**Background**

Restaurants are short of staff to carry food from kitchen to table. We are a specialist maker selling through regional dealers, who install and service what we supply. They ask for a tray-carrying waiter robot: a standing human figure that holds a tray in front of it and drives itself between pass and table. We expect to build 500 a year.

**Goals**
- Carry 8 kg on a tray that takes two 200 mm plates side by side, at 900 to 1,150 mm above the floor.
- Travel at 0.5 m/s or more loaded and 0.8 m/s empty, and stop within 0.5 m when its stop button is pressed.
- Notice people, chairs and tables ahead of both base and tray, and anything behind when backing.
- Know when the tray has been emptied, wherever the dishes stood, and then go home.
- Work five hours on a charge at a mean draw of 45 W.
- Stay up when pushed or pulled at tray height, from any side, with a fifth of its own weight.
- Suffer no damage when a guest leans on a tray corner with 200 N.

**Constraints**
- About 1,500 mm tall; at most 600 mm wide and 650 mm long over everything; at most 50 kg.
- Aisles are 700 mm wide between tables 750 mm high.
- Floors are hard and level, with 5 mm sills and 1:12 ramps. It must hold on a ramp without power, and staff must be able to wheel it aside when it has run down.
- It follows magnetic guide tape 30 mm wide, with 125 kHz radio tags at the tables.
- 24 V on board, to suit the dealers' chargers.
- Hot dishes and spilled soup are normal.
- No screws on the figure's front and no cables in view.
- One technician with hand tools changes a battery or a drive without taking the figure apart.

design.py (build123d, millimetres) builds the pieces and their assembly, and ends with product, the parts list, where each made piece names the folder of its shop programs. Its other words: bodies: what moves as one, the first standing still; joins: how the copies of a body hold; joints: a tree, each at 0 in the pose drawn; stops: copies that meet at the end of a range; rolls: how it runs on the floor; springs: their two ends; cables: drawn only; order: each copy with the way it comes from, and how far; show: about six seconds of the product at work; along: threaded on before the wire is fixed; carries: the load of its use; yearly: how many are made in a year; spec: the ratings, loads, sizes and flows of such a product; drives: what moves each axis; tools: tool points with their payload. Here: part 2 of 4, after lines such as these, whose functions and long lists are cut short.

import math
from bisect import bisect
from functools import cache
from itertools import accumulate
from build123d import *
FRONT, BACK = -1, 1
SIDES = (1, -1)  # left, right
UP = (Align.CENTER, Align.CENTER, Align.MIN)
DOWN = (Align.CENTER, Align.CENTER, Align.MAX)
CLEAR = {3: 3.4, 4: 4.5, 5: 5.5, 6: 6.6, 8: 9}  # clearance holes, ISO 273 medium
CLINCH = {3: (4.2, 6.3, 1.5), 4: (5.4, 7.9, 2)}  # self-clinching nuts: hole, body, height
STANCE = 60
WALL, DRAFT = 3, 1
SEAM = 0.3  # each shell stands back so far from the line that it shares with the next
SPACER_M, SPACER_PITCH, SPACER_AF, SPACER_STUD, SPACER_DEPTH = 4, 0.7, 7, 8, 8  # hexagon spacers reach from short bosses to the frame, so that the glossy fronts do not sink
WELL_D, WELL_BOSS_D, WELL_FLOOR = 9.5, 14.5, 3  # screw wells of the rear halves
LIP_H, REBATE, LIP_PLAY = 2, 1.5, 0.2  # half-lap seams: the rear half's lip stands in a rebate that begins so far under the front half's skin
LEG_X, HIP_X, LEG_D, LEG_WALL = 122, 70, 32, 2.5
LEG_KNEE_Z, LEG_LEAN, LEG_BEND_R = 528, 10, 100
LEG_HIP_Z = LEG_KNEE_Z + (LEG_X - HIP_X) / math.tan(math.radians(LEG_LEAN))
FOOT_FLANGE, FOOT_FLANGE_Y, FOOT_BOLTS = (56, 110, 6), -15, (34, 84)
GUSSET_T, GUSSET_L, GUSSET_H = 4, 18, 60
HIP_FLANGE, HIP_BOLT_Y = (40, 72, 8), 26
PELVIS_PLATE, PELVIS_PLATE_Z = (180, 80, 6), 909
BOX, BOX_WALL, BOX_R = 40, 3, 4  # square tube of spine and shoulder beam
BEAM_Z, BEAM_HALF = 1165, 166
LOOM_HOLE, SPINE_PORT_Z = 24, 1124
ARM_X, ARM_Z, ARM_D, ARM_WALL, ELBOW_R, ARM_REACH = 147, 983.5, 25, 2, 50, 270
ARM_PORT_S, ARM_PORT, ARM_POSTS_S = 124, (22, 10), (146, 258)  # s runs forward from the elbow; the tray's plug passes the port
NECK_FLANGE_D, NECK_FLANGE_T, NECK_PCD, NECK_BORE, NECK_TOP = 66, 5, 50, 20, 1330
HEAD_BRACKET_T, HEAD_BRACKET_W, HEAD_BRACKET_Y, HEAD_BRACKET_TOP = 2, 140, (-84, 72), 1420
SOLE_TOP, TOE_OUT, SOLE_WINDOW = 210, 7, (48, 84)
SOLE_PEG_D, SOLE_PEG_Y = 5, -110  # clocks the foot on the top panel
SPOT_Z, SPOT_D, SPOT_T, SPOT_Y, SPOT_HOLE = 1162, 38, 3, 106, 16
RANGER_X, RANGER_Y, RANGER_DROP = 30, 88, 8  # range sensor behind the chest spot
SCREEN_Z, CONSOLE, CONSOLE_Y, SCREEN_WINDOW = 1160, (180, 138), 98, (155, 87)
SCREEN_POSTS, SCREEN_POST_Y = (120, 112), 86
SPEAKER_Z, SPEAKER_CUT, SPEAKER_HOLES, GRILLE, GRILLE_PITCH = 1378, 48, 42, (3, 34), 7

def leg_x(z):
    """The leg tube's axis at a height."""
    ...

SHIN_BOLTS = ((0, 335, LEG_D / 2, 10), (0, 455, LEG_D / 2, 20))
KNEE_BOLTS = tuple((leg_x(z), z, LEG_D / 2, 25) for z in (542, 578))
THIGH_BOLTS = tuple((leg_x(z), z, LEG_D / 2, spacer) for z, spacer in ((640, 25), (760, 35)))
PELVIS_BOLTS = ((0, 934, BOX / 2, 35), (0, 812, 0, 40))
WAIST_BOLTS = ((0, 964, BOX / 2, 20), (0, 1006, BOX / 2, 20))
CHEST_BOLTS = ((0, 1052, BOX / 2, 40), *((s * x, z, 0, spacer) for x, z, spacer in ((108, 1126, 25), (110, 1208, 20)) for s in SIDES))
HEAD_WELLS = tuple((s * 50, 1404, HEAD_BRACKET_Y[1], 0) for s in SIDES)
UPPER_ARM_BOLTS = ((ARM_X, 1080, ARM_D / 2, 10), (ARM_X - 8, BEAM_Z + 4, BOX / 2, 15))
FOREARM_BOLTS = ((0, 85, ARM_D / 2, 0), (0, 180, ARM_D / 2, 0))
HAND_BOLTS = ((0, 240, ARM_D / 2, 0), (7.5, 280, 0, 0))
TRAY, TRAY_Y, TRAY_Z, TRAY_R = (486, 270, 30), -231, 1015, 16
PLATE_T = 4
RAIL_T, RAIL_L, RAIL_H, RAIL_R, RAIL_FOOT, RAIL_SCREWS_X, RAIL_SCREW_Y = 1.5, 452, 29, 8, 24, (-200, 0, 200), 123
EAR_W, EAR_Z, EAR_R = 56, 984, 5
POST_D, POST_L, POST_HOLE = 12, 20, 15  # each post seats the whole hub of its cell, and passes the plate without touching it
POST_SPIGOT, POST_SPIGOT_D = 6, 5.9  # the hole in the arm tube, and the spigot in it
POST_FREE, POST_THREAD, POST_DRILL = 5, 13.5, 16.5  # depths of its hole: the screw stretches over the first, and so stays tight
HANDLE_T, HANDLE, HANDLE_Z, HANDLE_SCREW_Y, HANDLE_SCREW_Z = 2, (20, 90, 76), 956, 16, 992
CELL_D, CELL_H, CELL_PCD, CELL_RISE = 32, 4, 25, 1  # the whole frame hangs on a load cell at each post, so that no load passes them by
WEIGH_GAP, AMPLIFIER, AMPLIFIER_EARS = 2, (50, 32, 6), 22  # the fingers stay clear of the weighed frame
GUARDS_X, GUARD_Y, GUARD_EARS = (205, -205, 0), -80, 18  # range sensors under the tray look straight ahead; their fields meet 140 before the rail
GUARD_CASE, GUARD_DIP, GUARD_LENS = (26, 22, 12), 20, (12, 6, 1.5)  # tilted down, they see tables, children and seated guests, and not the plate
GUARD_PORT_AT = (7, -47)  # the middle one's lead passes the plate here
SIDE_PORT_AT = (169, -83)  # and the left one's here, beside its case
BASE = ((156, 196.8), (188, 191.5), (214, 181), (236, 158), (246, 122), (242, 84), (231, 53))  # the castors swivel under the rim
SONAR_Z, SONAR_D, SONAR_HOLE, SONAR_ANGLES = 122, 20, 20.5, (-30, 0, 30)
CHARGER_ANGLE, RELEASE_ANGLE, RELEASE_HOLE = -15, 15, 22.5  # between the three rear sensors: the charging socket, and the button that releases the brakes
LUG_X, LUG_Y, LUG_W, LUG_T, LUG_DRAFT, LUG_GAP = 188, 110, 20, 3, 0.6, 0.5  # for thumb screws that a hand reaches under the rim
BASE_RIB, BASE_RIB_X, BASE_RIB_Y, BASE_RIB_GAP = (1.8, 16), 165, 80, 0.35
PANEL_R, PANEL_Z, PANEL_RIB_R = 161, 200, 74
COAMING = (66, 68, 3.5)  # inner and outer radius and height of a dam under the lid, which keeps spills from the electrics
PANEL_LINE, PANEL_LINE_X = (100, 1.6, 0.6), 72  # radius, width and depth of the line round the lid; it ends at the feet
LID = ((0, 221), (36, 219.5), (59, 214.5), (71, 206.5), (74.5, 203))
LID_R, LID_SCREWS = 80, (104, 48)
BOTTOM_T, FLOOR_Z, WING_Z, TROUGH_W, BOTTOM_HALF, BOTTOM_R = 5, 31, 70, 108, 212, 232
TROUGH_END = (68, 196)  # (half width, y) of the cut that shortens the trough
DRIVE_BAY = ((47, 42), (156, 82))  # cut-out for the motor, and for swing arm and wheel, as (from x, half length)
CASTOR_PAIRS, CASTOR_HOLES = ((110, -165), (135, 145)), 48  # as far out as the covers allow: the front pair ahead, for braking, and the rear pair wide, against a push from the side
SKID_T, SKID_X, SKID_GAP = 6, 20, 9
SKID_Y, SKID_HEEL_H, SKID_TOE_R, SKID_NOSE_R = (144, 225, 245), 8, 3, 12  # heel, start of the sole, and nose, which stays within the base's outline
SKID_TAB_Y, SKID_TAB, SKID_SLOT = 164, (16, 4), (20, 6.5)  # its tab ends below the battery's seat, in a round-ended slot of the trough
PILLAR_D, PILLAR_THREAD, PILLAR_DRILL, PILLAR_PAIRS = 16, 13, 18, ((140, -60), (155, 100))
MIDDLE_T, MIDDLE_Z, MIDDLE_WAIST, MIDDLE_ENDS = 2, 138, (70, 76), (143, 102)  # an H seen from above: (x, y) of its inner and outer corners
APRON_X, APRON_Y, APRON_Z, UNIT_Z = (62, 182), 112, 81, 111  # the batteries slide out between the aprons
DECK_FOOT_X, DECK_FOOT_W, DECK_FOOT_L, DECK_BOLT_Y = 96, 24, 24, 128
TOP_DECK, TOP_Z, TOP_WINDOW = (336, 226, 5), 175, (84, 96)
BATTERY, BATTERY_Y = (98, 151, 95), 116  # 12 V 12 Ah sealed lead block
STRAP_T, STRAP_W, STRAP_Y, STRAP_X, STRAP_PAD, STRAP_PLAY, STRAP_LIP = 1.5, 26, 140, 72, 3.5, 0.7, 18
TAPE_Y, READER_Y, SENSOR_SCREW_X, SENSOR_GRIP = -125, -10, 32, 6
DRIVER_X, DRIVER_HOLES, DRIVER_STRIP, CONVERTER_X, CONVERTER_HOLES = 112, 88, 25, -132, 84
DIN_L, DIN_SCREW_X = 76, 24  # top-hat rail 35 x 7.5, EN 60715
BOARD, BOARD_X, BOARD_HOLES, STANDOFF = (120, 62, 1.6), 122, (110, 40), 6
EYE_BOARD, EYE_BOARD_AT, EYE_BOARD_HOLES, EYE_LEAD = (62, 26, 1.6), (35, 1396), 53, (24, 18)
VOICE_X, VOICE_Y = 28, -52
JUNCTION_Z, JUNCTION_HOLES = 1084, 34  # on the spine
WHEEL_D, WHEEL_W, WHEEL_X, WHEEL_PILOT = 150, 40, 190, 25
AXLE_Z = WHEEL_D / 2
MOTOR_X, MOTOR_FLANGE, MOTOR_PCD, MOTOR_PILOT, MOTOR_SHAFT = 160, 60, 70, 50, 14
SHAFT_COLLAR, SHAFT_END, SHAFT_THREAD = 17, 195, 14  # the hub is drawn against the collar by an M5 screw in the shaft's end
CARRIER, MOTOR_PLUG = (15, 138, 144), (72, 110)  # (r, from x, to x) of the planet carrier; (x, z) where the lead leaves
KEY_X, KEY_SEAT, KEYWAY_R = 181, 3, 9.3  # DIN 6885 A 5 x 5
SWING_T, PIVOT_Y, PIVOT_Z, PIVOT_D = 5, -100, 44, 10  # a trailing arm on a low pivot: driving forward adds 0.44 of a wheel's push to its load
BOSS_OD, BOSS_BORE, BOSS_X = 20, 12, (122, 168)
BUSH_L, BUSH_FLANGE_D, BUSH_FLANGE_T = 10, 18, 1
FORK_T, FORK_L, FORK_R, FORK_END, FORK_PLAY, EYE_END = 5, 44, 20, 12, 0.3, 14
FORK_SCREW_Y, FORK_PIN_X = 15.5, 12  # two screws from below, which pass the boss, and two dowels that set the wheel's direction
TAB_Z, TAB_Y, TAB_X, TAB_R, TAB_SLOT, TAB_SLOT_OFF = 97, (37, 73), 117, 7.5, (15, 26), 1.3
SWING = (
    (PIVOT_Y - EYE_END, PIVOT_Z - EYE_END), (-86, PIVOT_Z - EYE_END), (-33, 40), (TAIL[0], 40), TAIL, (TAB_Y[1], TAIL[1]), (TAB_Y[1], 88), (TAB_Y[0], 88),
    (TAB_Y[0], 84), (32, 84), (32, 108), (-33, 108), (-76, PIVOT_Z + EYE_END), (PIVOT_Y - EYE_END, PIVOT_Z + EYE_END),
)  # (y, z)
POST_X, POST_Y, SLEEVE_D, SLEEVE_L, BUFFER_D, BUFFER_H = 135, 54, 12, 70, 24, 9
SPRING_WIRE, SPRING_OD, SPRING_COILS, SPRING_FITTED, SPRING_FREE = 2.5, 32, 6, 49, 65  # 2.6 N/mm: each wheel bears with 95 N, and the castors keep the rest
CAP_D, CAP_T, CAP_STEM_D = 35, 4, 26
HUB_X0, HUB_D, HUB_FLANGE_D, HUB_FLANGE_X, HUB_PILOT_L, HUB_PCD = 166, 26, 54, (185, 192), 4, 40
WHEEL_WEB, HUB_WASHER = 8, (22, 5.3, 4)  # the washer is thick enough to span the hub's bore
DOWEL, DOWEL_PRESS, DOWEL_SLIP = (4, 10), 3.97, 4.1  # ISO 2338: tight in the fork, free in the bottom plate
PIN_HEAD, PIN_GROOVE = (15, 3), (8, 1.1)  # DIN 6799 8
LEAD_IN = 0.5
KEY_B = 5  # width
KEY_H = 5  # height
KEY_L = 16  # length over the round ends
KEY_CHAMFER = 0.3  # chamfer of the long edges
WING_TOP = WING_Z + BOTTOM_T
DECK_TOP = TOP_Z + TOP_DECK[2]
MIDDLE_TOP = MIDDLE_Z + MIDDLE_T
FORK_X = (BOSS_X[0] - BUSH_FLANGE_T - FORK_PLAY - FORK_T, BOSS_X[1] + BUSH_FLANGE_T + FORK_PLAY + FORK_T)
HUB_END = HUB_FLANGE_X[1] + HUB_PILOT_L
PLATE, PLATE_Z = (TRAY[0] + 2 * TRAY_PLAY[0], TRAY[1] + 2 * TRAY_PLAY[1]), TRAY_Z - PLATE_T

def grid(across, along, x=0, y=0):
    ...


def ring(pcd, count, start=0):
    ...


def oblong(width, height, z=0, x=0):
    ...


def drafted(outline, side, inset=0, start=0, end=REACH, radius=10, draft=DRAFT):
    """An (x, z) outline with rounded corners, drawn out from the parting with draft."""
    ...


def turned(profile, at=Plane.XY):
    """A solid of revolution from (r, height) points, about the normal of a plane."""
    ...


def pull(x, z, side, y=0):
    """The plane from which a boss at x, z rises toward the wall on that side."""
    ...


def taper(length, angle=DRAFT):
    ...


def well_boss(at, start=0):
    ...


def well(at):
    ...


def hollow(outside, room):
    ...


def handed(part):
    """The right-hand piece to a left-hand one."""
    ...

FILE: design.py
@cache
def base_forms():
    """The front half of the base; the rear half is the same moulding. Two lugs reach under the chassis, two ribs stand on its top deck,
    and a lip on one rim stands in the rebate of the other half."""
    line = Edge.make_spline([(r, 0, z) for r, z in BASE])

    def under(inset, end=0):
        return Edge.make_spline([line @ t + (line % t).cross(Vector(0, -inset, 0)) for t in (end + (1 - 2 * end) * k / 16 for k in range(17))])

    def band(outer, inner):
        return Face(Wire([outer, Edge.make_line(outer @ 1, inner @ 1), inner, Edge.make_line(inner @ 0, outer @ 0)]))

    inner = under(WALL)
    bodies = []
    for edge, over in ((line, 0), (inner, 2 * WALL)):
        (r0, _, z0), (r1, _, z1) = edge @ 0, edge @ 1
        top, low = (BASE[0][0], 0, BASE[0][1]), (BASE[-1][0], 0, BASE[-1][1])
        lips = [(r0, 0, z0), *([top] if over else []), (0, 0, top[2] + 4 + over), (0, 0, low[2] - 4 - over), *([low] if over else []), (r1, 0, z1)]
        bodies.append(Solid.revolve(Face(Wire([edge, *Wire.make_polygon(lips, close=False).edges()])), -180, Axis.Z))
    with BuildPart(mode=Mode.PRIVATE) as outside:
        add([bodies[0], Solid.extrude(band(under(REBATE + LIP_PLAY, 0.02), under(WALL - 0.1, 0.02)), (0, LIP_H, 0))])
    with BuildPart(mode=Mode.PRIVATE) as room:
        add([bodies[1], Solid.extrude(band(under(REBATE, 0.018), under(WALL + 1, 0.018)).rotate(Axis.Z, 180), (0, -LIP_H - SEAM, 0))])
        for s in SIDES:
            add(drafted(oblong(LUG_W, LUG_T, WING_Z - LUG_GAP - LUG_T / 2, s * LUG_X), FRONT, 0, LUG_Y - 8, LUG_Y + 50, 0, -LUG_DRAFT), mode=Mode.SUBTRACT)
            add(drafted(oblong(*BASE_RIB, DECK_TOP + BASE_RIB_GAP + BASE_RIB[1] / 2, s * BASE_RIB_X), FRONT, 0, BASE_RIB_Y, BASE_RIB_Y + 55, 0, -LUG_DRAFT), mode=Mode.SUBTRACT)
    return outside.part, room.part


@cache
def make_base_shell():
    with BuildPart() as shell:
        add(hollow(*base_forms()))
        for angle in SONAR_ANGLES:
            add(Solid.make_cylinder(SONAR_HOLE / 2, 30, sonar_plane(angle).offset(-20)), mode=Mode.SUBTRACT)
        with Locations(*((s * LUG_X, -LUG_Y, WING_Z) for s in SIDES)):
            Cylinder(CLEAR[4] / 2, 4 * WALL, mode=Mode.SUBTRACT)
    return shell.part


REAR_HOLES = ((CHARGER_ANGLE, SONAR_HOLE), (RELEASE_ANGLE, RELEASE_HOLE))


def make_rear_base_shell():
    """From the same mould, with two more holes."""
    with BuildPart() as shell:
        add(make_base_shell())
        for angle, d in REAR_HOLES:
            add(Solid.make_cylinder(d / 2, 30, sonar_plane(angle).offset(-20)), mode=Mode.SUBTRACT)
    return shell.part


def sonar_plane(angle):
    out = Vector(math.sin(math.radians(angle)), -math.cos(math.radians(angle)), 0)
    return Plane(out * max(r for r, _ in BASE) + Vector(0, 0, SONAR_Z), (0, 0, 1), out)


def make_top_panel():
    """The black ring between the feet; a rib stands it on the top deck, and the foot flanges drop through its notches."""
    under, (hole, dam, high), rib, (line, wide, deep) = PANEL_Z - WALL, COAMING, PANEL_RIB_R, PANEL_LINE
    with BuildPart() as panel:
        add(turned([(hole, under), (PANEL_R, under), (PANEL_R - 0.04, under + 2), (PANEL_R - 1, PANEL_Z), (dam + 0.2, PANEL_Z), (dam, PANEL_Z + high), (hole + 0.2, PANEL_Z + high)]))
        add(turned([(rib, under), (rib + 0.3, DECK_TOP), (rib + 2, DECK_TOP), (rib + 2.3, under)]))
        with BuildSketch(Plane.XY.offset(PANEL_Z)):
            Circle(line + wide / 2)
            Circle(line - wide / 2, mode=Mode.SUBTRACT)
            Rectangle(2 * PANEL_LINE_X, 2 * PANEL_R, mode=Mode.INTERSECT)
        extrude(amount=-deep, mode=Mode.SUBTRACT)
        with BuildSketch(Plane.XY.offset(under)):
            with Locations(*((s * (LEG_X + 10), STANCE + FOOT_FLANGE_Y) for s in SIDES)):
                RectangleRounded(FOOT_FLANGE[0] + 22, FOOT_FLANGE[1] + 2, 12)
            with Locations(*(Vector(s * LEG_X, STANCE) + Vector(0, SOLE_PEG_Y).rotate(Axis.Z, s * TOE_OUT) for s in SIDES)):
                Circle(SOLE_PEG_D / 2 + 0.25)
        extrude(amount=WALL, mode=Mode.SUBTRACT)
    return panel.part


LID_WELLS = [Plane((x, y, DECK_TOP)) for x, y in grid(*LID_SCREWS)]


@cache
def lid_forms():
    """The raised lid over fuse, breaker and relay; four wells screw it to the top deck, and its brim clamps the panel."""
    bodies = []
    for inset, brim in ((0, [(LID_R - 1.5, LID[-1][1]), (LID_R, PANEL_Z + 1.5), (LID_R, PANEL_Z), (0, PANEL_Z)]), (WALL, [(LID[-1][0] - 1, PANEL_Z - 1), (0, PANEL_Z - 1)])):
        crown = Edge.make_spline([(r - inset * r / LID_R * 0.6, 0, z - inset) for r, z in LID], tangents=[(1, 0, 0), (1, 0, -1)])
        rest = Wire.make_polygon([crown @ 1, *((r, 0, z) for r, z in brim), crown @ 0], close=False)
        bodies.append(Solid.revolve(Face(Wire([crown, *rest.edges()])), 360, Axis.Z))
    height = PANEL_Z - DECK_TOP
    with BuildPart(mode=Mode.PRIVATE) as outside:
        add(bodies[0])
        add([well_boss(at) & Solid.make_cylinder(WELL_BOSS_D, height + 1, at) for at in LID_WELLS])
        add([well(at) for at in LID_WELLS], mode=Mode.SUBTRACT)
    return outside.part, bodies[1].cut(*(well_boss(at) for at in LID_WELLS))


def make_base_lid():
    return hollow(*lid_forms())


# ---------------------------------------------------------------- Frame of the figure


def strip(points, thickness, radius):
    """The section of a sheet that is bent square at each corner of its middle line, with that inside radius."""
    points = [Vector(p) for p in points]
    ways = [(b - a).normalized() for a, b in zip(points, points[1:])]
    reach = radius + thickness / 2
    with BuildSketch(mode=Mode.PRIVATE) as section:
        with BuildLine():
            ends = []
            for s in SIDES:
                shifts = [Vector(0, 0, s * thickness / 2).cross(way) for way in ways]
                here = first = points[0] + shifts[0]
                for k, corner in enumerate(points[1:-1]):
                    straight = Line(here, corner - ways[k] * reach + shifts[k])
                    here = corner + ways[k + 1] * reach + shifts[k + 1]
                    TangentArc(straight @ 1, here, tangent=ways[k])
                ends.append((first, Line(here, points[-1] + shifts[-1]) @ 1))
            for a, b in zip(*ends):
                Line(a, b)
        make_face()
    return section.sketch


def bent_tube(points, d, wall, radius):
    with BuildPart(mode=Mode.PRIVATE) as tube:
        with BuildLine():
            path = FilletPolyline(*points, radius=radius)
        with BuildSketch(Plane(path @ 0, z_dir=path % 0)):
            Circle(d / 2)
            Circle(d / 2 - wall, mode=Mode.SUBTRACT)
        sweep()
    return tube.part


LEG_FOOT_Z, LEG_TOP_Z = DECK_TOP + FOOT_FLANGE[2], PELVIS_PLATE_Z - HIP_FLANGE[2]
LEG_HOLES_Z = [z for _, z, *_ in SHIN_BOLTS + KNEE_BOLTS + THIGH_BOLTS]
SPINE_Z = (PELVIS_PLATE_Z + PELVIS_PLATE[2], BEAM_Z - BOX / 2)
SPINE_HOLES_Z = [z for _, z, y, _ in PELVIS_BOLTS + WAIST_BOLTS + CHEST_BOLTS if y]
NECK_POST_Z = (BEAM_Z + BOX / 2, NECK_TOP - NECK_FLANGE_T)


def make_leg_tube():
    with BuildPart() as tube:
        add(bent_tube([(leg_x(z), 0, z) for z in (LEG_FOOT_Z, LEG_KNEE_Z, LEG_HIP_Z, LEG_TOP_Z)], LEG_D, LEG_WALL, LEG_BEND_R))
        with BuildSketch(Plane.XZ):
            with Locations(*((leg_x(z), z) for z in LEG_HOLES_Z)):
                Circle(CLEAR[4] / 2)
        extrude(amount=LEG_D, both=True, mode=Mode.SUBTRACT)
    return tube.part


def make_foot_flange():
    with BuildPart() as flange:
        with BuildSketch():
            with Locations((0, FOOT_FLANGE_Y)):
                RectangleRounded(*FOOT_FLANGE[:2], 12)
                with GridLocations(*FOOT_BOLTS, 2, 2):
                    Circle(CLEAR[8] / 2, mode=Mode.SUBTRACT)
            Circle(LOOM_HOLE / 2, mode=Mode.SUBTRACT)
        extrude(amount=FOOT_FLANGE[2])
    return flange.part


def make_gusset():
    with BuildPart() as gusset:
        with BuildSketch():
            Polygon((5, 0), (GUSSET_L, 0), (GUSSET_L, 6), (5, GUSSET_H), (0, GUSSET_H), (0, 5), align=None)  # sniped for the tube's weld
        extrude(amount=GUSSET_T)
    return gusset.part


def make_hip_flange():
    with BuildPart() as flange:
        with BuildSketch():
            SlotOverall(HIP_FLANGE[1], HIP_FLANGE[0], rotation=90)
            Circle(LOOM_HOLE / 2, mode=Mode.SUBTRACT)
            with GridLocations(0, 2 * HIP_BOLT_Y, 1, 2):
                Circle(8 / 2, mode=Mode.SUBTRACT)  # M8
        extrude(amount=HIP_FLANGE[2])
    return flange.part


def make_pelvis_plate():
    with BuildPart() as plate:
        with BuildSketch():
            RectangleRounded(*PELVIS_PLATE[:2], 16)
            with GridLocations(2 * HIP_X, 2 * HIP_BOLT_Y, 2, 2):
                Circle(CLEAR[8] / 2, mode=Mode.SUBTRACT)
            with GridLocations(HIP_X, 0, 3, 1):
                Circle(LOOM_HOLE / 2, mode=Mode.SUBTRACT)
        extrude(amount=PELVIS_PLATE[2])
    return plate.part


def square_tube():
    with BuildSketch(mode=Mode.PRIVATE) as section:
        RectangleRounded(BOX, BOX, BOX_R)
        RectangleRounded(BOX - 2 * BOX_WALL, BOX - 2 * BOX_WALL, BOX_R - BOX_WALL, mode=Mode.SUBTRACT)
    return section.sketch


def make_spine():
    with BuildPart() as spine:
        with BuildSketch(Plane.XY.offset(SPINE_Z[0])):
            add(square_tube())
        extrude(amount=SPINE_Z[1] - SPINE_Z[0])
        with BuildSketch(Plane.XZ):
            with Locations(*((0, z) for z in SPINE_HOLES_Z)):
                Circle(CLEAR[4] / 2)
        extrude(amount=BOX, both=True, mode=Mode.SUBTRACT)
        with BuildSketch(Plane.XZ):  # front wall only: the way up for the leads, and M3 for the junction block
            with Locations((0, SPINE_PORT_Z)):
                Circle(LOOM_HOLE / 2)
            with Locations(*((0, JUNCTION_Z + s * JUNCTION_HOLES / 2) for s in SIDES)):
                Circle(3 / 2)
        extrude(amount=BOX, mode=Mode.SUBTRACT)
    return spine.part


def make_shoulder_beam():
    x, z, *_ = UPPER_ARM_BOLTS[1]
    with BuildPart() as beam:
        with BuildSketch(Plane.YZ):
            add(square_tube())
        extrude(amount=BEAM_HALF, both=True)
        Cylinder(LOOM_HOLE / 2, 2 * BOX, mode=Mode.SUBTRACT)
        with BuildSketch(Plane.XZ):
            with Locations(*((s * x, z - BEAM_Z) for s in SIDES)):
                Circle(CLEAR[4] / 2)
        extrude(amount=BOX, both=True, mode=Mode.SUBTRACT)
    return beam.part


def make_arm_tube():
    """About the elbow."""
    with BuildPart() as tube:
        add(bent_tube([(0, 0, SPINE_Z[1] - ARM_Z), (0, 0, 0), (0, -ARM_REACH, 0)], ARM_D, ARM_WALL, ELBOW_R))
        with Locations(Plane((0, 0, UPPER_ARM_BOLTS[0][1] - ARM_Z), z_dir=(0, 1, 0)), *(Plane((0, -s, 0)) for _, s, y, _ in FOREARM_BOLTS + HAND_BOLTS if y)):
            Cylinder(CLEAR[4] / 2, 2 * ARM_D, mode=Mode.SUBTRACT)
        with Locations(*((0, -s, 0) for s in ARM_POSTS_S)):  # upper wall only: for the spigots of the tray's posts
            Cylinder(POST_SPIGOT / 2, ARM_D, align=UP, mode=Mode.SUBTRACT)
    return tube.part


def make_neck_post():
    with BuildPart() as post:
        with BuildSketch():
            Circle(LEG_D / 2)
            Circle(LEG_D / 2 - LEG_WALL, mode=Mode.SUBTRACT)
        extrude(amount=NECK_POST_Z[1] - NECK_POST_Z[0])
    return post.part


NECK_SCREWS = ring(NECK_PCD, 3, 90)


def make_neck_flange():
    with BuildPart() as flange:
        with BuildSketch():
            Circle(NECK_FLANGE_D / 2)
            Circle(NECK_BORE / 2, mode=Mode.SUBTRACT)
            with Locations(*NECK_SCREWS):
                Circle(5 / 2, mode=Mode.SUBTRACT)  # M5
        extrude(amount=NECK_FLANGE_T)
    return flange.part


EYE_SCREWS = [(s * EYE_BOARD_AT[0] + k * EYE_BOARD_HOLES / 2, EYE_BOARD_AT[1]) for s in SIDES for k in SIDES]
SPEAKER_SCREWS = grid(SPEAKER_HOLES, SPEAKER_HOLES, 0, SPEAKER_Z)


def make_head_bracket():
    """A channel: the eye boards on its front wall, speaker and head on its rear wall."""
    t, (front, back) = HEAD_BRACKET_T, HEAD_BRACKET_Y
    with BuildPart() as bracket:
        with BuildSketch(Plane.YZ):
            add(strip([(front + t / 2, HEAD_BRACKET_TOP), (front + t / 2, NECK_TOP + t / 2), (back - t / 2, NECK_TOP + t / 2), (back - t / 2, HEAD_BRACKET_TOP)], t, t))
        extrude(amount=HEAD_BRACKET_W / 2, both=True)
        with BuildSketch(Plane.XY.offset(NECK_TOP)):
            Circle(NECK_BORE / 2)
            with Locations(*NECK_SCREWS):
                Circle(CLEAR[5] / 2)
            with Locations(*((s * VOICE_X, VOICE_Y) for s in SIDES)):
                Circle(CLINCH[3][0] / 2)
        extrude(amount=t, mode=Mode.SUBTRACT)
        with BuildSketch(Plane.XZ.offset(-front)):
            with Locations(*EYE_SCREWS):
                Circle(CLINCH[3][0] / 2)
            with Locations(*((s * EYE_BOARD_AT[0], EYE_BOARD_AT[1]) for s in SIDES)):
                RectangleRounded(*EYE_LEAD, 3)  # the boards' plugs
        extrude(amount=-t, mode=Mode.SUBTRACT)
        with BuildSketch(Plane.XZ.offset(-back)):
            with Locations((0, SPEAKER_Z)):
                Circle(SPEAKER_CUT / 2)
            with Locations(*SPEAKER_SCREWS):
                Circle(CLINCH[3][0] / 2)
            with Locations(*((x, z) for x, z, *_ in HEAD_WELLS)):
                Circle(CLINCH[4][0] / 2)
        extrude(amount=t, mode=Mode.SUBTRACT)
    return bracket.part


# ---------------------------------------------------------------- Tray frame, about the middle of the tray's underside

POSTS = [(s * ARM_X, -at - TRAY_Y) for s in SIDES for at in ARM_POSTS_S]
RAIL_SCREWS = [(x, s * RAIL_SCREW_Y) for s in (FRONT, BACK) for x in RAIL_SCREWS_X]
CELL_HOLES, AMPLIFIER_SCREWS = ring(CELL_PCD, 3, 30), [(0, s * AMPLIFIER_EARS) for s in SIDES]
CELL_SCREWS = [(x + u, y + v) for x, y in POSTS for u, v in CELL_HOLES]
GUARDS = [Pos(x, GUARD_Y, -PLATE_T) * Rot(180, 0, 0) for x in GUARDS_X]
GUARD_SCREWS = [tuple((place * Pos(s * GUARD_EARS, 0)).position)[:2] for place in GUARDS for s in SIDES]
PORT_Y = -ARM_PORT_S - TRAY_Y


def make_tray_post():
    """Its spigot sets it in the arm tube for welding."""
    r, spigot, c = POST_D / 2, POST_SPIGOT_D / 2, LEAD_IN
    with BuildPart() as post:
        add(turned([(0, -ARM_WALL), (spigot - c, -ARM_WALL), (spigot, c - ARM_WALL), (spigot, 0), (r, 0), (r, POST_L - c), (r - c, POST_L), (0, POST_L)]))
        with Locations((0, 0, POST_L)):
            Hole(CLEAR[5] / 2, POST_FREE)
            Hole(5 / 2, POST_THREAD)  # M5
            Hole(4.2 / 2, POST_DRILL)
    return post.part


def make_tray_plate():
    t, x = PLATE_T, PLATE[0] / 2 - PLATE_T / 2
    with BuildPart() as plate:
        with BuildSketch():
            RectangleRounded(*PLATE, TRAY_R)
            with GridLocations(PLATE[0], 0, 2, 1):
                RectangleRounded(2 * (EAR_R + 2 * t), EAR_W + 2 * t, t / 2, mode=Mode.SUBTRACT)  # bend reliefs
        extrude(amount=-t)
        with BuildSketch(Plane.XZ):  # ears for the handles
            add(strip([(-x, EAR_Z - TRAY_Z), (-x, -t / 2), (x, -t / 2), (x, EAR_Z - TRAY_Z)], t, EAR_R))
        extrude(amount=EAR_W / 2, both=True)
        with BuildSketch():
            with Locations(*((s * SIDE_PORT_AT[0], SIDE_PORT_AT[1]) for s in SIDES)):
                RectangleRounded(*ARM_PORT, 3)
            with Locations(*POSTS):
                Circle(POST_HOLE / 2)
            with Locations((ARM_X - ARM_PORT[0] / 2, PORT_Y)):
                RectangleRounded(*ARM_PORT, 3)
            with Locations(GUARD_PORT_AT):
                RectangleRounded(*ARM_PORT, 3, rotation=90)
            with Locations(*RAIL_SCREWS):
                Circle(4 / 2)  # M4
            with Locations(*CELL_SCREWS, *AMPLIFIER_SCREWS, *GUARD_SCREWS):
                Circle(3 / 2)  # M3
        extrude(amount=-t, mode=Mode.SUBTRACT)
        with BuildSketch(Plane.YZ):
            with Locations(*((s * HANDLE_SCREW_Y, HANDLE_SCREW_Z - TRAY_Z) for s in SIDES)):
                Circle(4 / 2)  # M4
        extrude(amount=PLATE[0], both=True, mode=Mode.SUBTRACT)
    return plate.part


def make_tray_rail():
    """The bright band at the tray's front and back; its free corners are rounded."""
    t, y = RAIL_T, -PLATE[1] / 2 - RAIL_T / 2
    with BuildPart() as rail:
        with BuildSketch(Plane.YZ):
            add(strip([(y, RAIL_H), (y, t / 2), (y - t / 2 + RAIL_FOOT, t / 2)], t, t))
        extrude(amount=RAIL_L / 2, both=True)
        fillet(rail.edges().filter_by(Axis.Y).group_by(Axis.Z)[-1], RAIL_R)
        with Locations(*((x, -RAIL_SCREW_Y, 0) for x in RAIL_SCREWS_X)):
            Cylinder(CLEAR[4] / 2, 3 * t, mode=Mode.SUBTRACT)
    return rail.part


def make_tray_handle():
    """A shallow box, open outward for the fingers: z points outward, x up."""
    t, (deep, long, high) = HANDLE_T, HANDLE
    with BuildPart() as handle:
        for plane, span, length in ((Plane.XZ, high, long), (Plane.YZ, long, high)):
            with BuildSketch(plane):
                add(strip([((t - span) / 2, deep), ((t - span) / 2, t / 2), ((span - t) / 2, t / 2), ((span - t) / 2, deep)], t, t))
            extrude(amount=length / 2 - 3 * t, both=True)
        fillet(handle.edges().group_by(Axis.Z)[-1].group_by(SortBy.LENGTH)[0], 5)
        with Locations(*((HANDLE_SCREW_Z - HANDLE_Z - high / 2, s * HANDLE_SCREW_Y, 0) for s in SIDES)):
            Cylinder(CLEAR[4] / 2, 3 * t, mode=Mode.SUBTRACT)
    return handle.part


# ---------------------------------------------------------------- Chassis

CASTORS = [(s * x, y) for x, y in CASTOR_PAIRS for s in SIDES]
CASTOR_SEATS = [Pos(x, y, WING_Z) * Rot(0, 0, math.degrees(math.atan2(y, x))) for x, y in CASTORS]  # each plate turns a side to the rim
CASTOR_SCREWS = [tuple((seat * Pos(x, y)).position)[:2] for seat in CASTOR_SEATS for x, y in grid(CASTOR_HOLES, CASTOR_HOLES)]
FORKS = [(s * sum(FORK_X) / 2, PIVOT_Y) for s in SIDES]
FORK_SCREWS = [(x, y + k * FORK_SCREW_Y) for x, y in FORKS for k in SIDES]
FORK_PINS = [(x + k * FORK_PIN_X, y) for x, y in FORKS for k in SIDES]
PILLARS = [(s * x, y) for x, y in PILLAR_PAIRS for s in SIDES]
STRAP_SCREWS, LUG_SCREWS, DECK_BOLTS = grid(2 * STRAP_X, 2 * STRAP_Y), grid(2 * LUG_X, 2 * LUG_Y), grid(2 * DECK_FOOT_X, 2 * DECK_BOLT_Y)
SENSOR_SCREWS = [(s * SENSOR_SCREW_X, y) for y in (TAPE_Y, READER_Y) for s in SIDES]

DRIVER_SCREWS = [(s * DRIVER_X + k * DRIVER_HOLES / 2, UNIT_Z) for s in SIDES for k in SIDES]  # (x, z) on the front aprons
CONVERTER_SCREWS, BOARD_SCREWS = [(CONVERTER_X + k * CONVERTER_HOLES / 2, UNIT_Z) for k in SIDES], grid(*BOARD_HOLES, BOARD_X, UNIT_Z)  # on the rear ones
DIN_SCREWS = [(s * DIN_SCREW_X, 0) for s in SIDES]
FOOT_SCREWS = [p for s in SIDES for p in grid(*FOOT_BOLTS, s * LEG_X, STANCE + FOOT_FLANGE_Y)]
FLOOR_TOP = FLOOR_Z + BOTTOM_T


def make_bottom_plate():
    """A trough for the batteries between four wings that carry castors, pillars and swing arms."""
    t = BOTTOM_T
    wall, floor, wing = (TROUGH_W + t) / 2, FLOOR_Z + t / 2, WING_Z + t / 2
    with BuildPart() as plate:
        with BuildSketch(Plane.XZ):
            add(strip([(-BOTTOM_R - 5, wing), (-wall, wing), (-wall, floor), (wall, floor), (wall, wing), (BOTTOM_R + 5, wing)], t, t))
        extrude(amount=BOTTOM_HALF, both=True)
        Cylinder(BOTTOM_R, 2 * WING_TOP, align=UP, mode=Mode.INTERSECT)
        with BuildSketch():
            for x, half in DRIVE_BAY:
                with GridLocations(2 * x + BOTTOM_R, 0, 2, 1):
                    RectangleRounded(BOTTOM_R, 2 * half, 2.5)
            with GridLocations(0, 2 * TROUGH_END[1] + BOTTOM_R, 1, 2):
                RectangleRounded(2 * TROUGH_END[0], BOTTOM_R, 2.5)
        extrude(amount=2 * WING_TOP, mode=Mode.SUBTRACT)
        with BuildSketch():
            for points, d in (
                (PILLARS + [(s * POST_X, POST_Y) for s in SIDES], CLEAR[8]),
                (FORK_PINS, DOWEL_SLIP),
                (CASTOR_SCREWS, 6),  # M6
                (STRAP_SCREWS + DECK_BOLTS + FORK_SCREWS, 5),  # M5
                (LUG_SCREWS + SENSOR_SCREWS, 4),  # M4
            ):
                with Locations(*points):
                    Circle(d / 2)
            with GridLocations(2 * SKID_X, 2 * SKID_TAB_Y, 2, 2):
                SlotOverall(*SKID_SLOT, rotation=90)
        extrude(amount=2 * WING_TOP, mode=Mode.SUBTRACT)
    return plate.part


def make_skid():
    """A rib under the trough's end, whose toe meets the floor when the robot rocks on its castors. Its tab sets it for welding; x runs outward, y up."""
    (heel, sole, nose), (tab_l, tab_h) = SKID_Y, SKID_TAB
    with BuildPart() as skid:
        with BuildSketch() as side:
            Polygon((heel, FLOOR_Z), (heel, FLOOR_Z - SKID_HEEL_H), (sole, SKID_GAP), (nose, SKID_GAP), (nose, FLOOR_Z), align=None)
            fillet(side.vertices().group_by(Axis.X)[-1].sort_by(Axis.Y)[0], SKID_TOE_R)
            fillet(side.vertices().group_by(Axis.X)[-1].sort_by(Axis.Y)[-1], SKID_NOSE_R)
            with Locations((SKID_TAB_Y, FLOOR_Z)):
                Rectangle(tab_l, tab_h, align=(Align.CENTER, Align.MIN))
            chamfer(side.vertices().group_by(Axis.Y)[-1], 2 * LEAD_IN)
        extrude(amount=SKID_T / 2, both=True)
    return skid.part


def make_middle_deck():
    """A bridge over the motors. The rail stands on top, under the lid; board, converter and drivers hang on four aprons, in reach behind the base's covers."""
    t, (inner, outer), (waist_x, waist_y), (end_x, end_y) = MIDDLE_T, APRON_X, MIDDLE_WAIST, MIDDLE_ENDS
    top, wall, foot, toe = MIDDLE_Z + t / 2, APRON_Y - t / 2, WING_TOP + t / 2, APRON_Y + DECK_FOOT_L
    with BuildPart() as deck:
        with BuildSketch(Plane.YZ):
            add(strip([(-toe, foot), (-wall, foot), (-wall, top), (wall, top), (wall, foot), (toe, foot)], t, t))
        extrude(amount=outer, both=True)
        with BuildSketch(Plane.XZ):  # the aprons and their feet
            with Locations((0, APRON_Z)):
                Rectangle(2 * outer, MIDDLE_Z - t - APRON_Z, align=(Align.CENTER, Align.MIN))
                Rectangle(2 * end_x, MIDDLE_Z, align=(Align.CENTER, Align.MIN))
                with GridLocations(2 * DECK_FOOT_X, 0, 2, 1):
                    Rectangle(DECK_FOOT_W, APRON_Z, align=(Align.CENTER, Align.MAX))
        extrude(amount=2 * toe, both=True, mode=Mode.INTERSECT)
        with BuildSketch():
            with GridLocations(2 * waist_x + outer, 0, 2, 1):
                RectangleRounded(outer, 2 * waist_y, 8)
            with GridLocations(0, 2 * end_y + outer, 1, 2):
                RectangleRounded(2 * inner, outer, t)
            for points, d in ((DECK_BOLTS, CLEAR[5]), (DIN_SCREWS, CLINCH[4][0])):
                with Locations(*points):
                    Circle(d / 2)
        extrude(amount=MIDDLE_TOP, mode=Mode.SUBTRACT)
        for side, points, d in ((FRONT, DRIVER_SCREWS, CLINCH[4][0]), (BACK, CONVERTER_SCREWS, CLINCH[4][0]), (BACK, BOARD_SCREWS, CLINCH[3][0])):
            with Locations(*(pull(x, z, side, APRON_Y) for x, z in points)):
                Hole(d / 2, t)
    return deck.part


def make_top_deck():
    with BuildPart() as deck:
        with BuildSketch():
            RectangleRounded(*TOP_DECK[:2], 13)
            RectangleRounded(*TOP_WINDOW, 5, mode=Mode.SUBTRACT)
            for points, d in ((PILLARS, CLEAR[8]), ([(s * LEG_X, STANCE) for s in SIDES], LOOM_HOLE), (FOOT_SCREWS, CLEAR[8]), (grid(*LID_SCREWS), 4)):  # M4 is tapped
                with Locations(*points):
                    Circle(d / 2, mode=Mode.SUBTRACT)
        extrude(amount=TOP_DECK[2])
    return deck.part


def make_long_pillar():
    length = TOP_Z - WING_TOP
    with BuildPart() as bar:
        Cylinder(PILLAR_D / 2, length, align=UP)
        chamfer(bar.edges().filter_by(GeomType.CIRCLE), LEAD_IN)
        with Locations(Plane.XY.offset(length), -Plane.XY):
            Hole(8 / 2, PILLAR_THREAD)  # M8
            Hole(6.8 / 2, PILLAR_DRILL)
    return bar.part


def make_battery_strap():
    """A bridge over a battery, with a tongue that hooks over both of its ends; the two slide out of the trough together."""
    t, middle = STRAP_T, STRAP_Y - BATTERY_Y
    side, end = (size / 2 + STRAP_PLAY + t / 2 for size in BATTERY[:2])
    top, foot = FLOOR_TOP + BATTERY[2] + STRAP_PAD + t / 2 - WING_TOP, STRAP_X + 7
    with BuildPart() as strap:
        with BuildSketch(Plane.XZ):
            add(strip([(-foot, t / 2), (-side, t / 2), (-side, top), (side, top), (side, t / 2), (foot, t / 2)], t, t))
        extrude(amount=STRAP_W / 2, both=True)
        with BuildSketch(Plane.YZ):
            add(strip([(middle - end, top - STRAP_LIP), (middle - end, top), (middle + end, top), (middle + end, top - STRAP_LIP)], t, t))
        extrude(amount=STRAP_W / 2, both=True)
        with GridLocations(2 * STRAP_X, 0, 2, 1):
            Cylinder(CLEAR[5] / 2, 3 * t, mode=Mode.SUBTRACT)
    return strap.part


# ---------------------------------------------------------------- Drive. Round pieces lie along z, at their distance from the robot's middle

MOTOR_SCREWS, WHEEL_SCREWS = ring(MOTOR_PCD, 4, 45), ring(HUB_PCD, 4, 45)


@cache
def make_left_swing_arm():
    t, (y0, y1) = SWING_T, TAB_Y
    with BuildPart() as arm:
        with BuildSketch(Plane.YZ.offset(MOTOR_X)) as side:
            Polygon(*SWING, align=None)
            fillet(side.vertices().group_by(Axis.X)[0], EYE_END - 1)
            fillet(side.vertices().group_by(Axis.Y)[-1] + side.vertices().group_by(Axis.X)[-1].sort_by(Axis.Y)[:1], 5)
            with Locations((0, AXLE_Z)):
                Circle(MOTOR_PILOT / 2 + 0.1, mode=Mode.SUBTRACT)
                with Locations(*MOTOR_SCREWS):
                    Circle(CLEAR[5] / 2, mode=Mode.SUBTRACT)
            with Locations((PIVOT_Y, PIVOT_Z)):
                Circle(BOSS_OD / 2 + 0.1, mode=Mode.SUBTRACT)
        extrude(amount=t)
        with BuildSketch(Plane.XZ.offset(-y1)):  # the spring's seat
            add(strip([(MOTOR_X + t / 2, TAB_Z - TAB_R - 2), (MOTOR_X + t / 2, TAB_Z + t / 2), (TAB_X, TAB_Z + t / 2)], t, TAB_R))
        extrude(amount=y1 - y0)
        with BuildSketch(Plane.XY.offset(TAB_Z)):
            with Locations((POST_X, POST_Y + TAB_SLOT_OFF)):
                RectangleRounded(*TAB_SLOT, 4)
        extrude(amount=t, mode=Mode.SUBTRACT)
    return arm.part


def make_right_swing_arm():
    return handed(make_left_swing_arm())


def make_pivot_fork():
    """Hangs under the wing."""
    t, half = FORK_T, (FORK_X[1] - FORK_X[0] - FORK_T) / 2
    low = PIVOT_Z - FORK_END - WING_Z
    with BuildPart() as fork:
        with BuildSketch(Plane.XZ):
            add(strip([(-half, low), (-half, -t / 2), (half, -t / 2), (half, low)], t, t))
        extrude(amount=FORK_L / 2, both=True)
        fillet(fork.edges().filter_by(Axis.X).group_by(Axis.Z)[0], FORK_R)
        with GridLocations(0, 2 * FORK_SCREW_Y, 1, 2):
            Hole(CLEAR[5] / 2, t)
        with GridLocations(2 * FORK_PIN_X, 0, 2, 1):
            Hole(DOWEL_PRESS / 2, t)
        with Locations(Plane.YZ.shift_origin((0, 0, PIVOT_Z - WING_Z))):
            Cylinder(PIVOT_D / 2, 4 * half, mode=Mode.SUBTRACT)  # reamed in line
    return fork.part


def turned_part(profile):
    with BuildPart() as part:
        with BuildSketch(Plane.XZ):
            with BuildLine():
                Polyline(*profile, close=True)
            make_face()
        revolve(axis=Axis.Z)
    return part.part


def make_pivot_boss():
    (z0, z1), r, bore, c = BOSS_X, BOSS_OD / 2, BOSS_BORE / 2, LEAD_IN
    return turned_part([(bore + c, z0), (r - c, z0), (r, z0 + c), (r, z1 - c), (r - c, z1), (bore + c, z1), (bore, z1 - c), (bore, z0 + c)])


PIN_R, PIN_END = PIVOT_D / 2 - 0.02, FORK_X[1] + 4.5
PIN_GROOVE_X = FORK_X[1] + 0.5


def make_pivot_pin():
    (head, high), (groove, wide), z0, c = PIN_HEAD, PIN_GROOVE, FORK_X[0], LEAD_IN
    return turned_part([(0, z0 - high), (head / 2, z0 - high), (head / 2, z0), (PIN_R, z0), (PIN_R, PIN_GROOVE_X), (groove / 2, PIN_GROOVE_X), (groove / 2, PIN_GROOVE_X + wide), (PIN_R, PIN_GROOVE_X + wide), (PIN_R, PIN_END - 2 * c), (PIN_R - 2 * c, PIN_END), (0, PIN_END)])


SPRING_Z = TAB_Z + SWING_T
CAP_Z = (WING_TOP + SLEEVE_L, SPRING_Z + SPRING_FITTED + CAP_T)
CAP_BORE = 8.4


def make_spring_cap():
    """Seats the spring and centres it."""
    stem, length, c = CAP_STEM_D / 2, CAP_Z[1] - CAP_Z[0], LEAD_IN
    return turned_part([(CAP_BORE / 2, 0), (stem - c, 0), (stem, c), (stem, length - CAP_T), (CAP_D / 2, length - CAP_T), (CAP_D / 2, length), (CAP_BORE / 2, length)])


def make_spring():
    return tube(SPRING_OD, SPRING_OD - 2 * SPRING_WIRE, SPRING_FITTED)


def make_wheel_hub():
    """Keyed on the gearbox shaft, whose bearings carry the wheel."""
    r, pilot, bore, (z0, z1), c = HUB_D / 2, WHEEL_PILOT / 2 - 0.02, MOTOR_SHAFT / 2, HUB_FLANGE_X, LEAD_IN
    with BuildPart() as hub:
        add(turned_part([(bore + c, HUB_X0), (r - c, HUB_X0), (r, HUB_X0 + c), (r, z0), (HUB_FLANGE_D / 2, z0), (HUB_FLANGE_D / 2, z1), (pilot, z1), (pilot, HUB_END - c), (pilot - c, HUB_END), (bore, HUB_END), (bore, HUB_X0 + c)]))
        with Locations((KEYWAY_R / 2, 0, HUB_X0)):
            Box(KEYWAY_R, KEY_B, HUB_END - HUB_X0, align=UP, mode=Mode.SUBTRACT)
        with Locations(*((x, y, z1) for x, y in WHEEL_SCREWS)):
            Hole(5 / 2, z1 - z0)  # M5
    return hub.part


# ---------------------------------------------------------------- Circuit boards


def bare_board(size, points):
    with BuildPart() as board:
        with BuildSketch():
            Rectangle(*size[:2])
            with Locations(*points):
                Circle(3.2 / 2, mode=Mode.SUBTRACT)
        extrude(amount=size[2])
    return board.part


def make_main_board():
    return bare_board(BOARD, grid(*BOARD_HOLES))


def make_eye_board():
    return bare_board(EYE_BOARD, [(s * EYE_BOARD_HOLES / 2, 0) for s in SIDES])


# ---------------------------------------------------------------- Bought parts

HEADS = {  # (diameter, height, key) of screw heads
    "ISO4762": {4: (7, 4, 3), 5: (8.5, 5, 4), 8: (13, 8, 6)},
    "ISO7380": {4: (7.6, 2.2, 2.5), 5: (9.5, 2.75, 3), 6: (10.5, 3.3, 4), 8: (14, 4.4, 5)},
    "ISO7045": {3: (5.6, 2.4, 0), 4: (8, 3.1, 0)},
}


def make_screw(standard, d, length):
    head, high, key = HEADS[standard][d]
    crown, rim = {"ISO4762": (0.9, 0.9), "ISO7380": (0.55, 0.2), "ISO7045": (0.6, 0.45)}[standard]
    with BuildPart() as screw:
        add(turned([(0, -length), (0.4 * d, -length), (d / 2, 0.1 * d - length), (d / 2, 0), (head / 2, 0), (head / 2, rim * high), (crown * head / 2, high), (0, high)]))
        with BuildSketch(Plane.XY.offset(high)):
            if key:
                RegularPolygon(key / 2, 6, major_radius=False)
            else:
                Rectangle(0.5 * head, 0.12 * head)
                Rectangle(0.12 * head, 0.5 * head)
        extrude(amount=-0.55 * high, mode=Mode.SUBTRACT)
    return screw.part


def tube(outside, bore, length, z=0):
    return turned_part([(bore / 2, z), (outside / 2, z), (outside / 2, z + length), (bore / 2, z + length)])


LOCK_NUTS = {8: (13, 6.8, 9.2)}  # ISO 7040: across flats, height of the hexagon, and in all


def lock_nut(d):
    flats, hexagon, high = LOCK_NUTS[d]
    with BuildPart() as nut:
        with BuildSketch():
            RegularPolygon(flats / 2, 6, major_radius=False)
        extrude(amount=hexagon)
        with Locations((0, 0, hexagon)):
            Cone(0.47 * flats, 0.4 * flats, high - hexagon, align=UP)
        Cylinder(d / 2, high, align=UP, mode=Mode.SUBTRACT)
    return nut.part


def make_thumb_screw():
    """M4 x 8, with a collar and a knurled head."""
    with BuildPart() as screw:
        add(turned([(0, -8), (1.6, -8), (2, -7.6), (2, 0), (4, 0), (4, 6), (8, 6), (8, 9.5), (0, 9.5)]))
        with Locations((0, 0, 6)), PolarLocations(8, 24):
            Box(0.6, 0.6, 3.5, rotation=(0, 0, 45), align=UP, mode=Mode.SUBTRACT)
    return screw.part


def make_dowel():
    d, length = DOWEL
    with BuildPart() as pin:
        Cylinder(d / 2, length, align=UP)
        chamfer(pin.edges().filter_by(GeomType.CIRCLE), 0.1 * d)
    return pin.part


def clinch_nut(d):
    shank, body, high = CLINCH[d]
    return turned_part([(d / 2, -0.9), (shank / 2, -0.9), (shank / 2, 0), (body / 2, 0), (body / 2, high), (d / 2, high)])


def make_standoff():
    with BuildPart() as standoff:
        with BuildSketch():
            RegularPolygon(5.5 / 2, 6, major_radius=False)
        extrude(amount=STANDOFF)
        Cylinder(3 / 2, 5, align=DOWN)
        with Locations((0, 0, STANDOFF)):
            Hole(3 / 2, STANDOFF - 1)
    return standoff.part


def make_spacer(length):
    with BuildPart() as standoff:
        Cylinder(0.59 * SPACER_AF, length, align=UP)
        chamfer(standoff.edges().filter_by(GeomType.CIRCLE), 0.08 * SPACER_AF)  # turned ends, which cut the hexagon's corners
        with BuildSketch():
            RegularPolygon(SPACER_AF / 2, 6, major_radius=False, rotation=30)
        extrude(amount=length, mode=Mode.INTERSECT)
        with Locations((0, 0, length)):
            Cylinder(SPACER_M / 2, SPACER_DEPTH, align=DOWN, mode=Mode.SUBTRACT)  # female thread, at its major diameter
        Cylinder(SPACER_M / 2 - 0.65 * SPACER_PITCH, 1.5 * SPACER_PITCH, align=DOWN)  # undercut
        with Locations((0, 0, -1.5 * SPACER_PITCH)):
            Cylinder(SPACER_M / 2, SPACER_STUD - 1.5 * SPACER_PITCH, align=DOWN)  # stud
        chamfer(standoff.edges().group_by(Axis.Z)[0], 0.6 * SPACER_PITCH)
    return standoff.part


def open_ring(outside, bore, thickness, gap):
    """An E-clip."""
    with BuildPart() as clip:
        with BuildSketch():
            Circle(outside / 2)
            Circle(bore / 2, mode=Mode.SUBTRACT)
            Rectangle(outside, gap, align=(Align.MAX, Align.CENTER), mode=Mode.SUBTRACT)
        extrude(amount=thickness)
    return clip.part


def make_bush():
    r = BOSS_BORE / 2
    return turned_part([(PIVOT_D / 2, BUSH_FLANGE_T), (BUSH_FLANGE_D / 2, BUSH_FLANGE_T), (BUSH_FLANGE_D / 2, 0), (r, 0), (r, BUSH_FLANGE_T - BUSH_L + 0.8), (r - 0.4, BUSH_FLANGE_T - BUSH_L), (PIVOT_D / 2, BUSH_FLANGE_T - BUSH_L)])


def make_grommet():
    """A flanged rubber sleeve, a little larger than its hole."""
    r, bore = LOOM_HOLE / 2, LOOM_HOLE / 2 - 1.5
    return turned_part([(bore, -5), (r + 0.3, -5), (r + 0.3, 0), (r + 2, 0), (r + 2, 1.5), (bore, 1.5)])


def make_gearmotor():
    """Flange, planetary gearbox, brushless motor, brake and encoder, with the plug on top."""
    with BuildPart() as motor:
        add(turned([(0, 14), (20, 14), (22, 16), (22, 28), (25, 28), (25, 52), (27, 52), (27, 101), (26, 101), (26, 103), (28, 103), (28, MOTOR_X), (MOTOR_PILOT / 2, MOTOR_X), (MOTOR_PILOT / 2, MOTOR_X + 2), (0, MOTOR_X + 2)]))
        with BuildSketch(Plane.XY.offset(MOTOR_X)):
            RectangleRounded(MOTOR_FLANGE, MOTOR_FLANGE, 4)
        extrude(amount=-10)
        with Locations((MOTOR_PLUG[1] - AXLE_Z - 4, 0, MOTOR_PLUG[0])):
            Box(18, 20, 20, align=DOWN)
        with Locations(*((x, y, MOTOR_X) for x, y in MOTOR_SCREWS)):
            Hole(5 / 2, 10)  # M5
        carrier, z0, z1 = CARRIER
        add(turned([(0, z0 - 0.1), (carrier + 0.5, z0 - 0.1), (carrier + 0.5, z1 + 0.1), (SHAFT_COLLAR / 2 + 0.05, z1 + 0.1), (SHAFT_COLLAR / 2 + 0.05, MOTOR_X + 2), (0, MOTOR_X + 2)]), mode=Mode.SUBTRACT)
    return motor.part


def make_key():
    with BuildPart() as key:
        with BuildSketch():
            SlotOverall(KEY_L, KEY_B)
        extrude(amount=KEY_H)
        chamfer(key.faces().sort_by(Axis.Z)[0].edges() + key.faces().sort_by(Axis.Z)[-1].edges(), KEY_CHAMFER)
    return key.part


KEY_AT = Location(Plane((MOTOR_SHAFT / 2 - KEY_SEAT, 0, KEY_X), (0, 0, 1), (1, 0, 0)))


def make_gearmotor_shaft():
    """The planet carrier and its shaft."""
    r, collar, end, (carrier, z0, z1) = MOTOR_SHAFT / 2 - 0.01, SHAFT_COLLAR / 2, SHAFT_END, CARRIER
    with BuildPart() as shaft:
        add(turned([(0, z0), (carrier, z0), (carrier, z1), (collar, z1), (collar, HUB_X0), (r, HUB_X0), (r, end - LEAD_IN), (r - LEAD_IN, end), (0, end)]))
        with Locations((0, 0, end)):
            Hole(5 / 2, SHAFT_THREAD)  # M5
        with BuildSketch(Plane(KEY_AT)):
            SlotOverall(KEY_L, KEY_B)
        extrude(amount=KEY_SEAT, mode=Mode.SUBTRACT)
    return shaft.part


def make_wheel_centre():
    (z0, z1), web = (WHEEL_X - WHEEL_W / 2, WHEEL_X + WHEEL_W / 2), HUB_FLANGE_X[1]
    with BuildPart() as centre:
        add(turned([(WHEEL_PILOT / 2, web), (52, web), (54, z0), (60, z0), (60, z1), (54, z1), (52, web + WHEEL_WEB), (WHEEL_PILOT / 2, web + WHEEL_WEB)]))
        for points, d in ((WHEEL_SCREWS, CLEAR[5]), (ring(78, 8), 17)):
            with Locations(*((x, y, web + WHEEL_WEB) for x, y in points)):
                Hole(d / 2, WHEEL_WEB)
    return centre.part


def make_wheel_tread():
    with BuildPart() as tread:
        add(tube(WHEEL_D, 120, WHEEL_W, WHEEL_X - WHEEL_W / 2))
        fillet(tread.edges().filter_by(GeomType.CIRCLE).group_by(SortBy.RADIUS)[-1], 7)
    return tread.part


CASTOR_D, CASTOR_W, CASTOR_PLATE, CASTOR_T, CASTOR_TRAIL, CASTOR_HUB, CASTOR_RACE = 50, 20, 60, 2, 23, 25, (40, 8)
CASTOR_AXLE = Location((-CASTOR_TRAIL, 0, CASTOR_D / 2 - WING_Z), (90, 0, 0))


def make_castor_plate():
    race, high = CASTOR_RACE
    with BuildPart() as plate:
        Box(CASTOR_PLATE, CASTOR_PLATE, CASTOR_T, align=DOWN)
        fillet(plate.edges().filter_by(Axis.Z), 5)
        with GridLocations(CASTOR_HOLES, CASTOR_HOLES, 2, 2):
            Hole(6.2 / 2)
        floor = -2 * CASTOR_T - high - 0.2
        add(turned([(0, -CASTOR_T), (0.36 * race, -CASTOR_T), (0.46 * race, -CASTOR_T - high / 2 + 0.1), (4, -CASTOR_T - high / 2 + 0.1), (4, floor), (5.8, floor), (3.6, floor - 1.8), (0, floor - 1.8)]))  # upper race and king pin
    return plate.part


def make_castor_fork():
    (race, high), axle = CASTOR_RACE, CASTOR_D / 2 - WING_Z
    top = -CASTOR_T - high
    with BuildPart() as fork:
        with BuildSketch(Plane.YZ):
            half = (CASTOR_HUB + CASTOR_T) / 2
            add(strip([(-half, -WING_Z), (-half, top - CASTOR_T / 2), (half, top - CASTOR_T / 2), (half, -WING_Z)], CASTOR_T, 3))
        extrude(amount=CASTOR_D, both=True)
        with BuildSketch(Plane.XZ):
            with Locations((-CASTOR_TRAIL, axle)):
                Circle(7.8)
            with Locations((0, top - high / 2)):
                Rectangle(race, high)
            make_hull()
        extrude(amount=CASTOR_D, both=True, mode=Mode.INTERSECT)
        with Locations((0, 0, top)):
            Cone(race / 2, 0.46 * race, high / 2, align=UP)  # lower race
            Cylinder(4.1, 3 * high, mode=Mode.SUBTRACT)
        with Locations(CASTOR_AXLE):
            Cylinder(3, CASTOR_HUB + 2 * CASTOR_T + 8)
    return fork.part


def make_castor_wheel():
    with BuildPart() as wheel:
        with Locations(CASTOR_AXLE):
            Cylinder(CASTOR_D / 2, CASTOR_W)
        fillet(wheel.edges().filter_by(GeomType.CIRCLE), 3)
        with Locations(CASTOR_AXLE):
            Cylinder(7.4, CASTOR_HUB - 0.4)
            Cylinder(3.1, 2 * CASTOR_HUB, mode=Mode.SUBTRACT)
    return wheel.part


TERMINAL = (36, -62)  # the battery's 6.3 tabs, at its outer end


def make_battery():
    with BuildPart() as battery:
        Box(*BATTERY, align=UP)
        fillet(battery.edges().filter_by(Axis.Z), 4)
        with Locations(*((s * TERMINAL[0], TERMINAL[1], BATTERY[2]) for s in SIDES)):
            Box(6.3, 0.8, 7, align=UP)
    return battery.part


def unit(foot, case, points, d, plugs=()):
    """An electronic unit: a case on a foot with screw holes; plugs are (x, y, z, and the three sizes)."""
    with BuildPart() as box:
        Box(*foot, align=UP)
        fillet(box.edges().filter_by(Axis.Z), 3)
        Box(*case, align=UP)
        for x, y, z, *size in plugs:
            with Locations((x, y, z)):
                Box(*size, align=UP)
        with Locations(*((x, y, foot[2]) for x, y in points)):
            Hole(CLEAR[d] / 2, foot[2])
    return box.part


def make_motor_driver():
    return unit((96, 58, 3), (78, 42, 24), [(s * DRIVER_HOLES / 2, 0) for s in SIDES], 4, [(0, DRIVER_STRIP, 3, 72, 8, 11)])


def make_converter():
    return unit((94, 44, 3), (72, 44, 21), [(s * CONVERTER_HOLES / 2, 0) for s in SIDES], 4)


def make_junction_block():
    return unit((28, JUNCTION_HOLES + 8, 2), (28, 24, 20), [(0, s * JUNCTION_HOLES / 2) for s in SIDES], 3)


def make_voice_module():
    return unit((2 * VOICE_X + 10, 36, 2), (46, 32, 12), [(s * VOICE_X, 0) for s in SIDES], 3)


def make_range_sensor():
    """Its lens reaches up to the chest window."""
    with BuildPart() as sensor:
        add(unit((2 * RANGER_X + 10, 12, 2), (30, 12, 2), [(s * RANGER_X, 0) for s in SIDES], 4, [(0, -RANGER_DROP, -8, 24, 22, 18)]))
        with Locations((0, -RANGER_DROP, 0)):
            Cylinder(SPOT_HOLE / 2 - 1, SPOT_Y - SPOT_T - RANGER_Y + 1.5, align=UP)
    return sensor.part


def make_guard_sensor():
    """Its lens faces +y, and leans away from the foot."""
    (wide, long, high), dip = GUARD_CASE, math.radians(GUARD_DIP)
    with BuildPart() as sensor:
        add(unit((2 * GUARD_EARS + 8, 10, 2), (wide, 10, 2), [(s * GUARD_EARS, 0) for s in SIDES], 3))
        with BuildSketch(Plane.YZ):
            Polygon((-long / 2, 0), (long / 2 + taper(high, GUARD_DIP) / 2, 0), (long / 2 - taper(high, GUARD_DIP) / 2, high), (-long / 2, high), align=None)
        extrude(amount=wide / 2, both=True)
        with Locations(Plane((0, long / 2, high / 2), (-1, 0, 0), (0, math.cos(dip), math.sin(dip)))), Locations((0, 2)):
            Box(*GUARD_LENS, align=UP)
    return sensor.part


def make_screen():
    """7 inch panel; its glass faces +z."""
    return unit((SCREEN_POSTS[0] + 10, SCREEN_POSTS[1] + 10, 2), (166, 100, CONSOLE_Y - WALL - SCREEN_POST_Y + 1.8), grid(*SCREEN_POSTS), 4, [(0, 0, -12, 104, 80, 12)])


def make_load_cell():
    """A flat ring cell: its hub stands on the post, and the plate hangs on its rim."""
    hub, rim, bore, high = POST_D / 2, CELL_PCD / 2 - 3.5, CLEAR[6] / 2, CELL_H  # the bore is wide for M5: the posts are welded
    with BuildPart() as cell:
        add(turned([(bore, CELL_RISE), (hub, CELL_RISE), (hub, CELL_RISE + 0.5), (rim, CELL_RISE + 0.5), (rim, 0), (CELL_D / 2, 0), (CELL_D / 2, high), (rim, high), (rim, high - 0.5), (hub, high - 0.5), (hub, high), (bore, high)]))
        with Locations(*((x, y, high) for x, y in CELL_HOLES)):
            Hole(CLEAR[3] / 2, high)
    return cell.part


def make_tray_amplifier():
    return unit((10, 2 * AMPLIFIER_EARS + 8, 2), AMPLIFIER, AMPLIFIER_SCREWS, 3)


def floor_sensor(width, length):
    """Potted in plastic; the screws are sunk, and it hangs under z = 0."""
    with BuildPart() as sensor:
        Box(width, length, 12, align=DOWN)
        fillet(sensor.edges().filter_by(Axis.Z), 3)
        with Locations(*(Plane((s * SENSOR_SCREW_X, 0, -12), z_dir=(0, 0, -1)) for s in SIDES)):
            CounterBoreHole(CLEAR[4] / 2, 4.5, 12 - SENSOR_GRIP)
    return sensor.part


DIN_H, DIN_W, DIN_MODULE_W, DIN_TERMINAL_Y = 7.5, 35, 18, 40
RELAY_X, FUSE_X, MINUS_X, BREAKER_X = ((k - 1.5) * DIN_MODULE_W for k in range(4))


def make_din_rail():
    with BuildPart() as rail:
        with BuildSketch(Plane.YZ):
            add(strip([(-DIN_W / 2, DIN_H - 0.5), (-13, DIN_H - 0.5), (-13, 0.5), (13, 0.5), (13, DIN_H - 0.5), (DIN_W / 2, DIN_H - 0.5)], 1, 0.8))
        extrude(amount=DIN_L / 2, both=True)
        with Locations(*((x, y, 0) for x, y in DIN_SCREWS)):
            Cylinder(CLEAR[4] / 2, 4, mode=Mode.SUBTRACT)
    return rail.part


def din_module(lever):
    """One unit wide, hooked over the rail."""
    half = [(DIN_W / 2, DIN_H), (DIN_W / 2, DIN_H - 1), (DIN_W / 2 - 1.5, DIN_H - 1), (DIN_W / 2 - 1.5, 2), (DIN_TERMINAL_Y, 2), (DIN_TERMINAL_Y, 46), (22, 48), (22, 64)]
    with BuildPart() as module:
        with BuildSketch(Plane.YZ):
            with BuildLine():
                Polyline(*half, *((-y, z) for y, z in half[::-1]), close=True)
            make_face()
        extrude(amount=DIN_MODULE_W / 2 - 0.1, both=True)
        with Locations((0, 0, 64)):
            Box(*lever, align=UP)
        with Locations(*((0, s * 32, 47) for s in SIDES)):
            Cylinder(3, 12, mode=Mode.SUBTRACT)  # terminal screws
    return module.part


def base_fitting(face_d, recess):
    """An ultrasonic sensor or the charging socket: a bezel on an M20 x 1 barrel."""
    return turned_part([(0, -20), (SONAR_D / 2 - LEAD_IN, -20), (SONAR_D / 2, -19), (SONAR_D / 2, 0), (11.5, 0), (11, 1.8), (face_d / 2, 1.8), (face_d / 2, 1.8 - recess), (0, 1.8 - recess)])
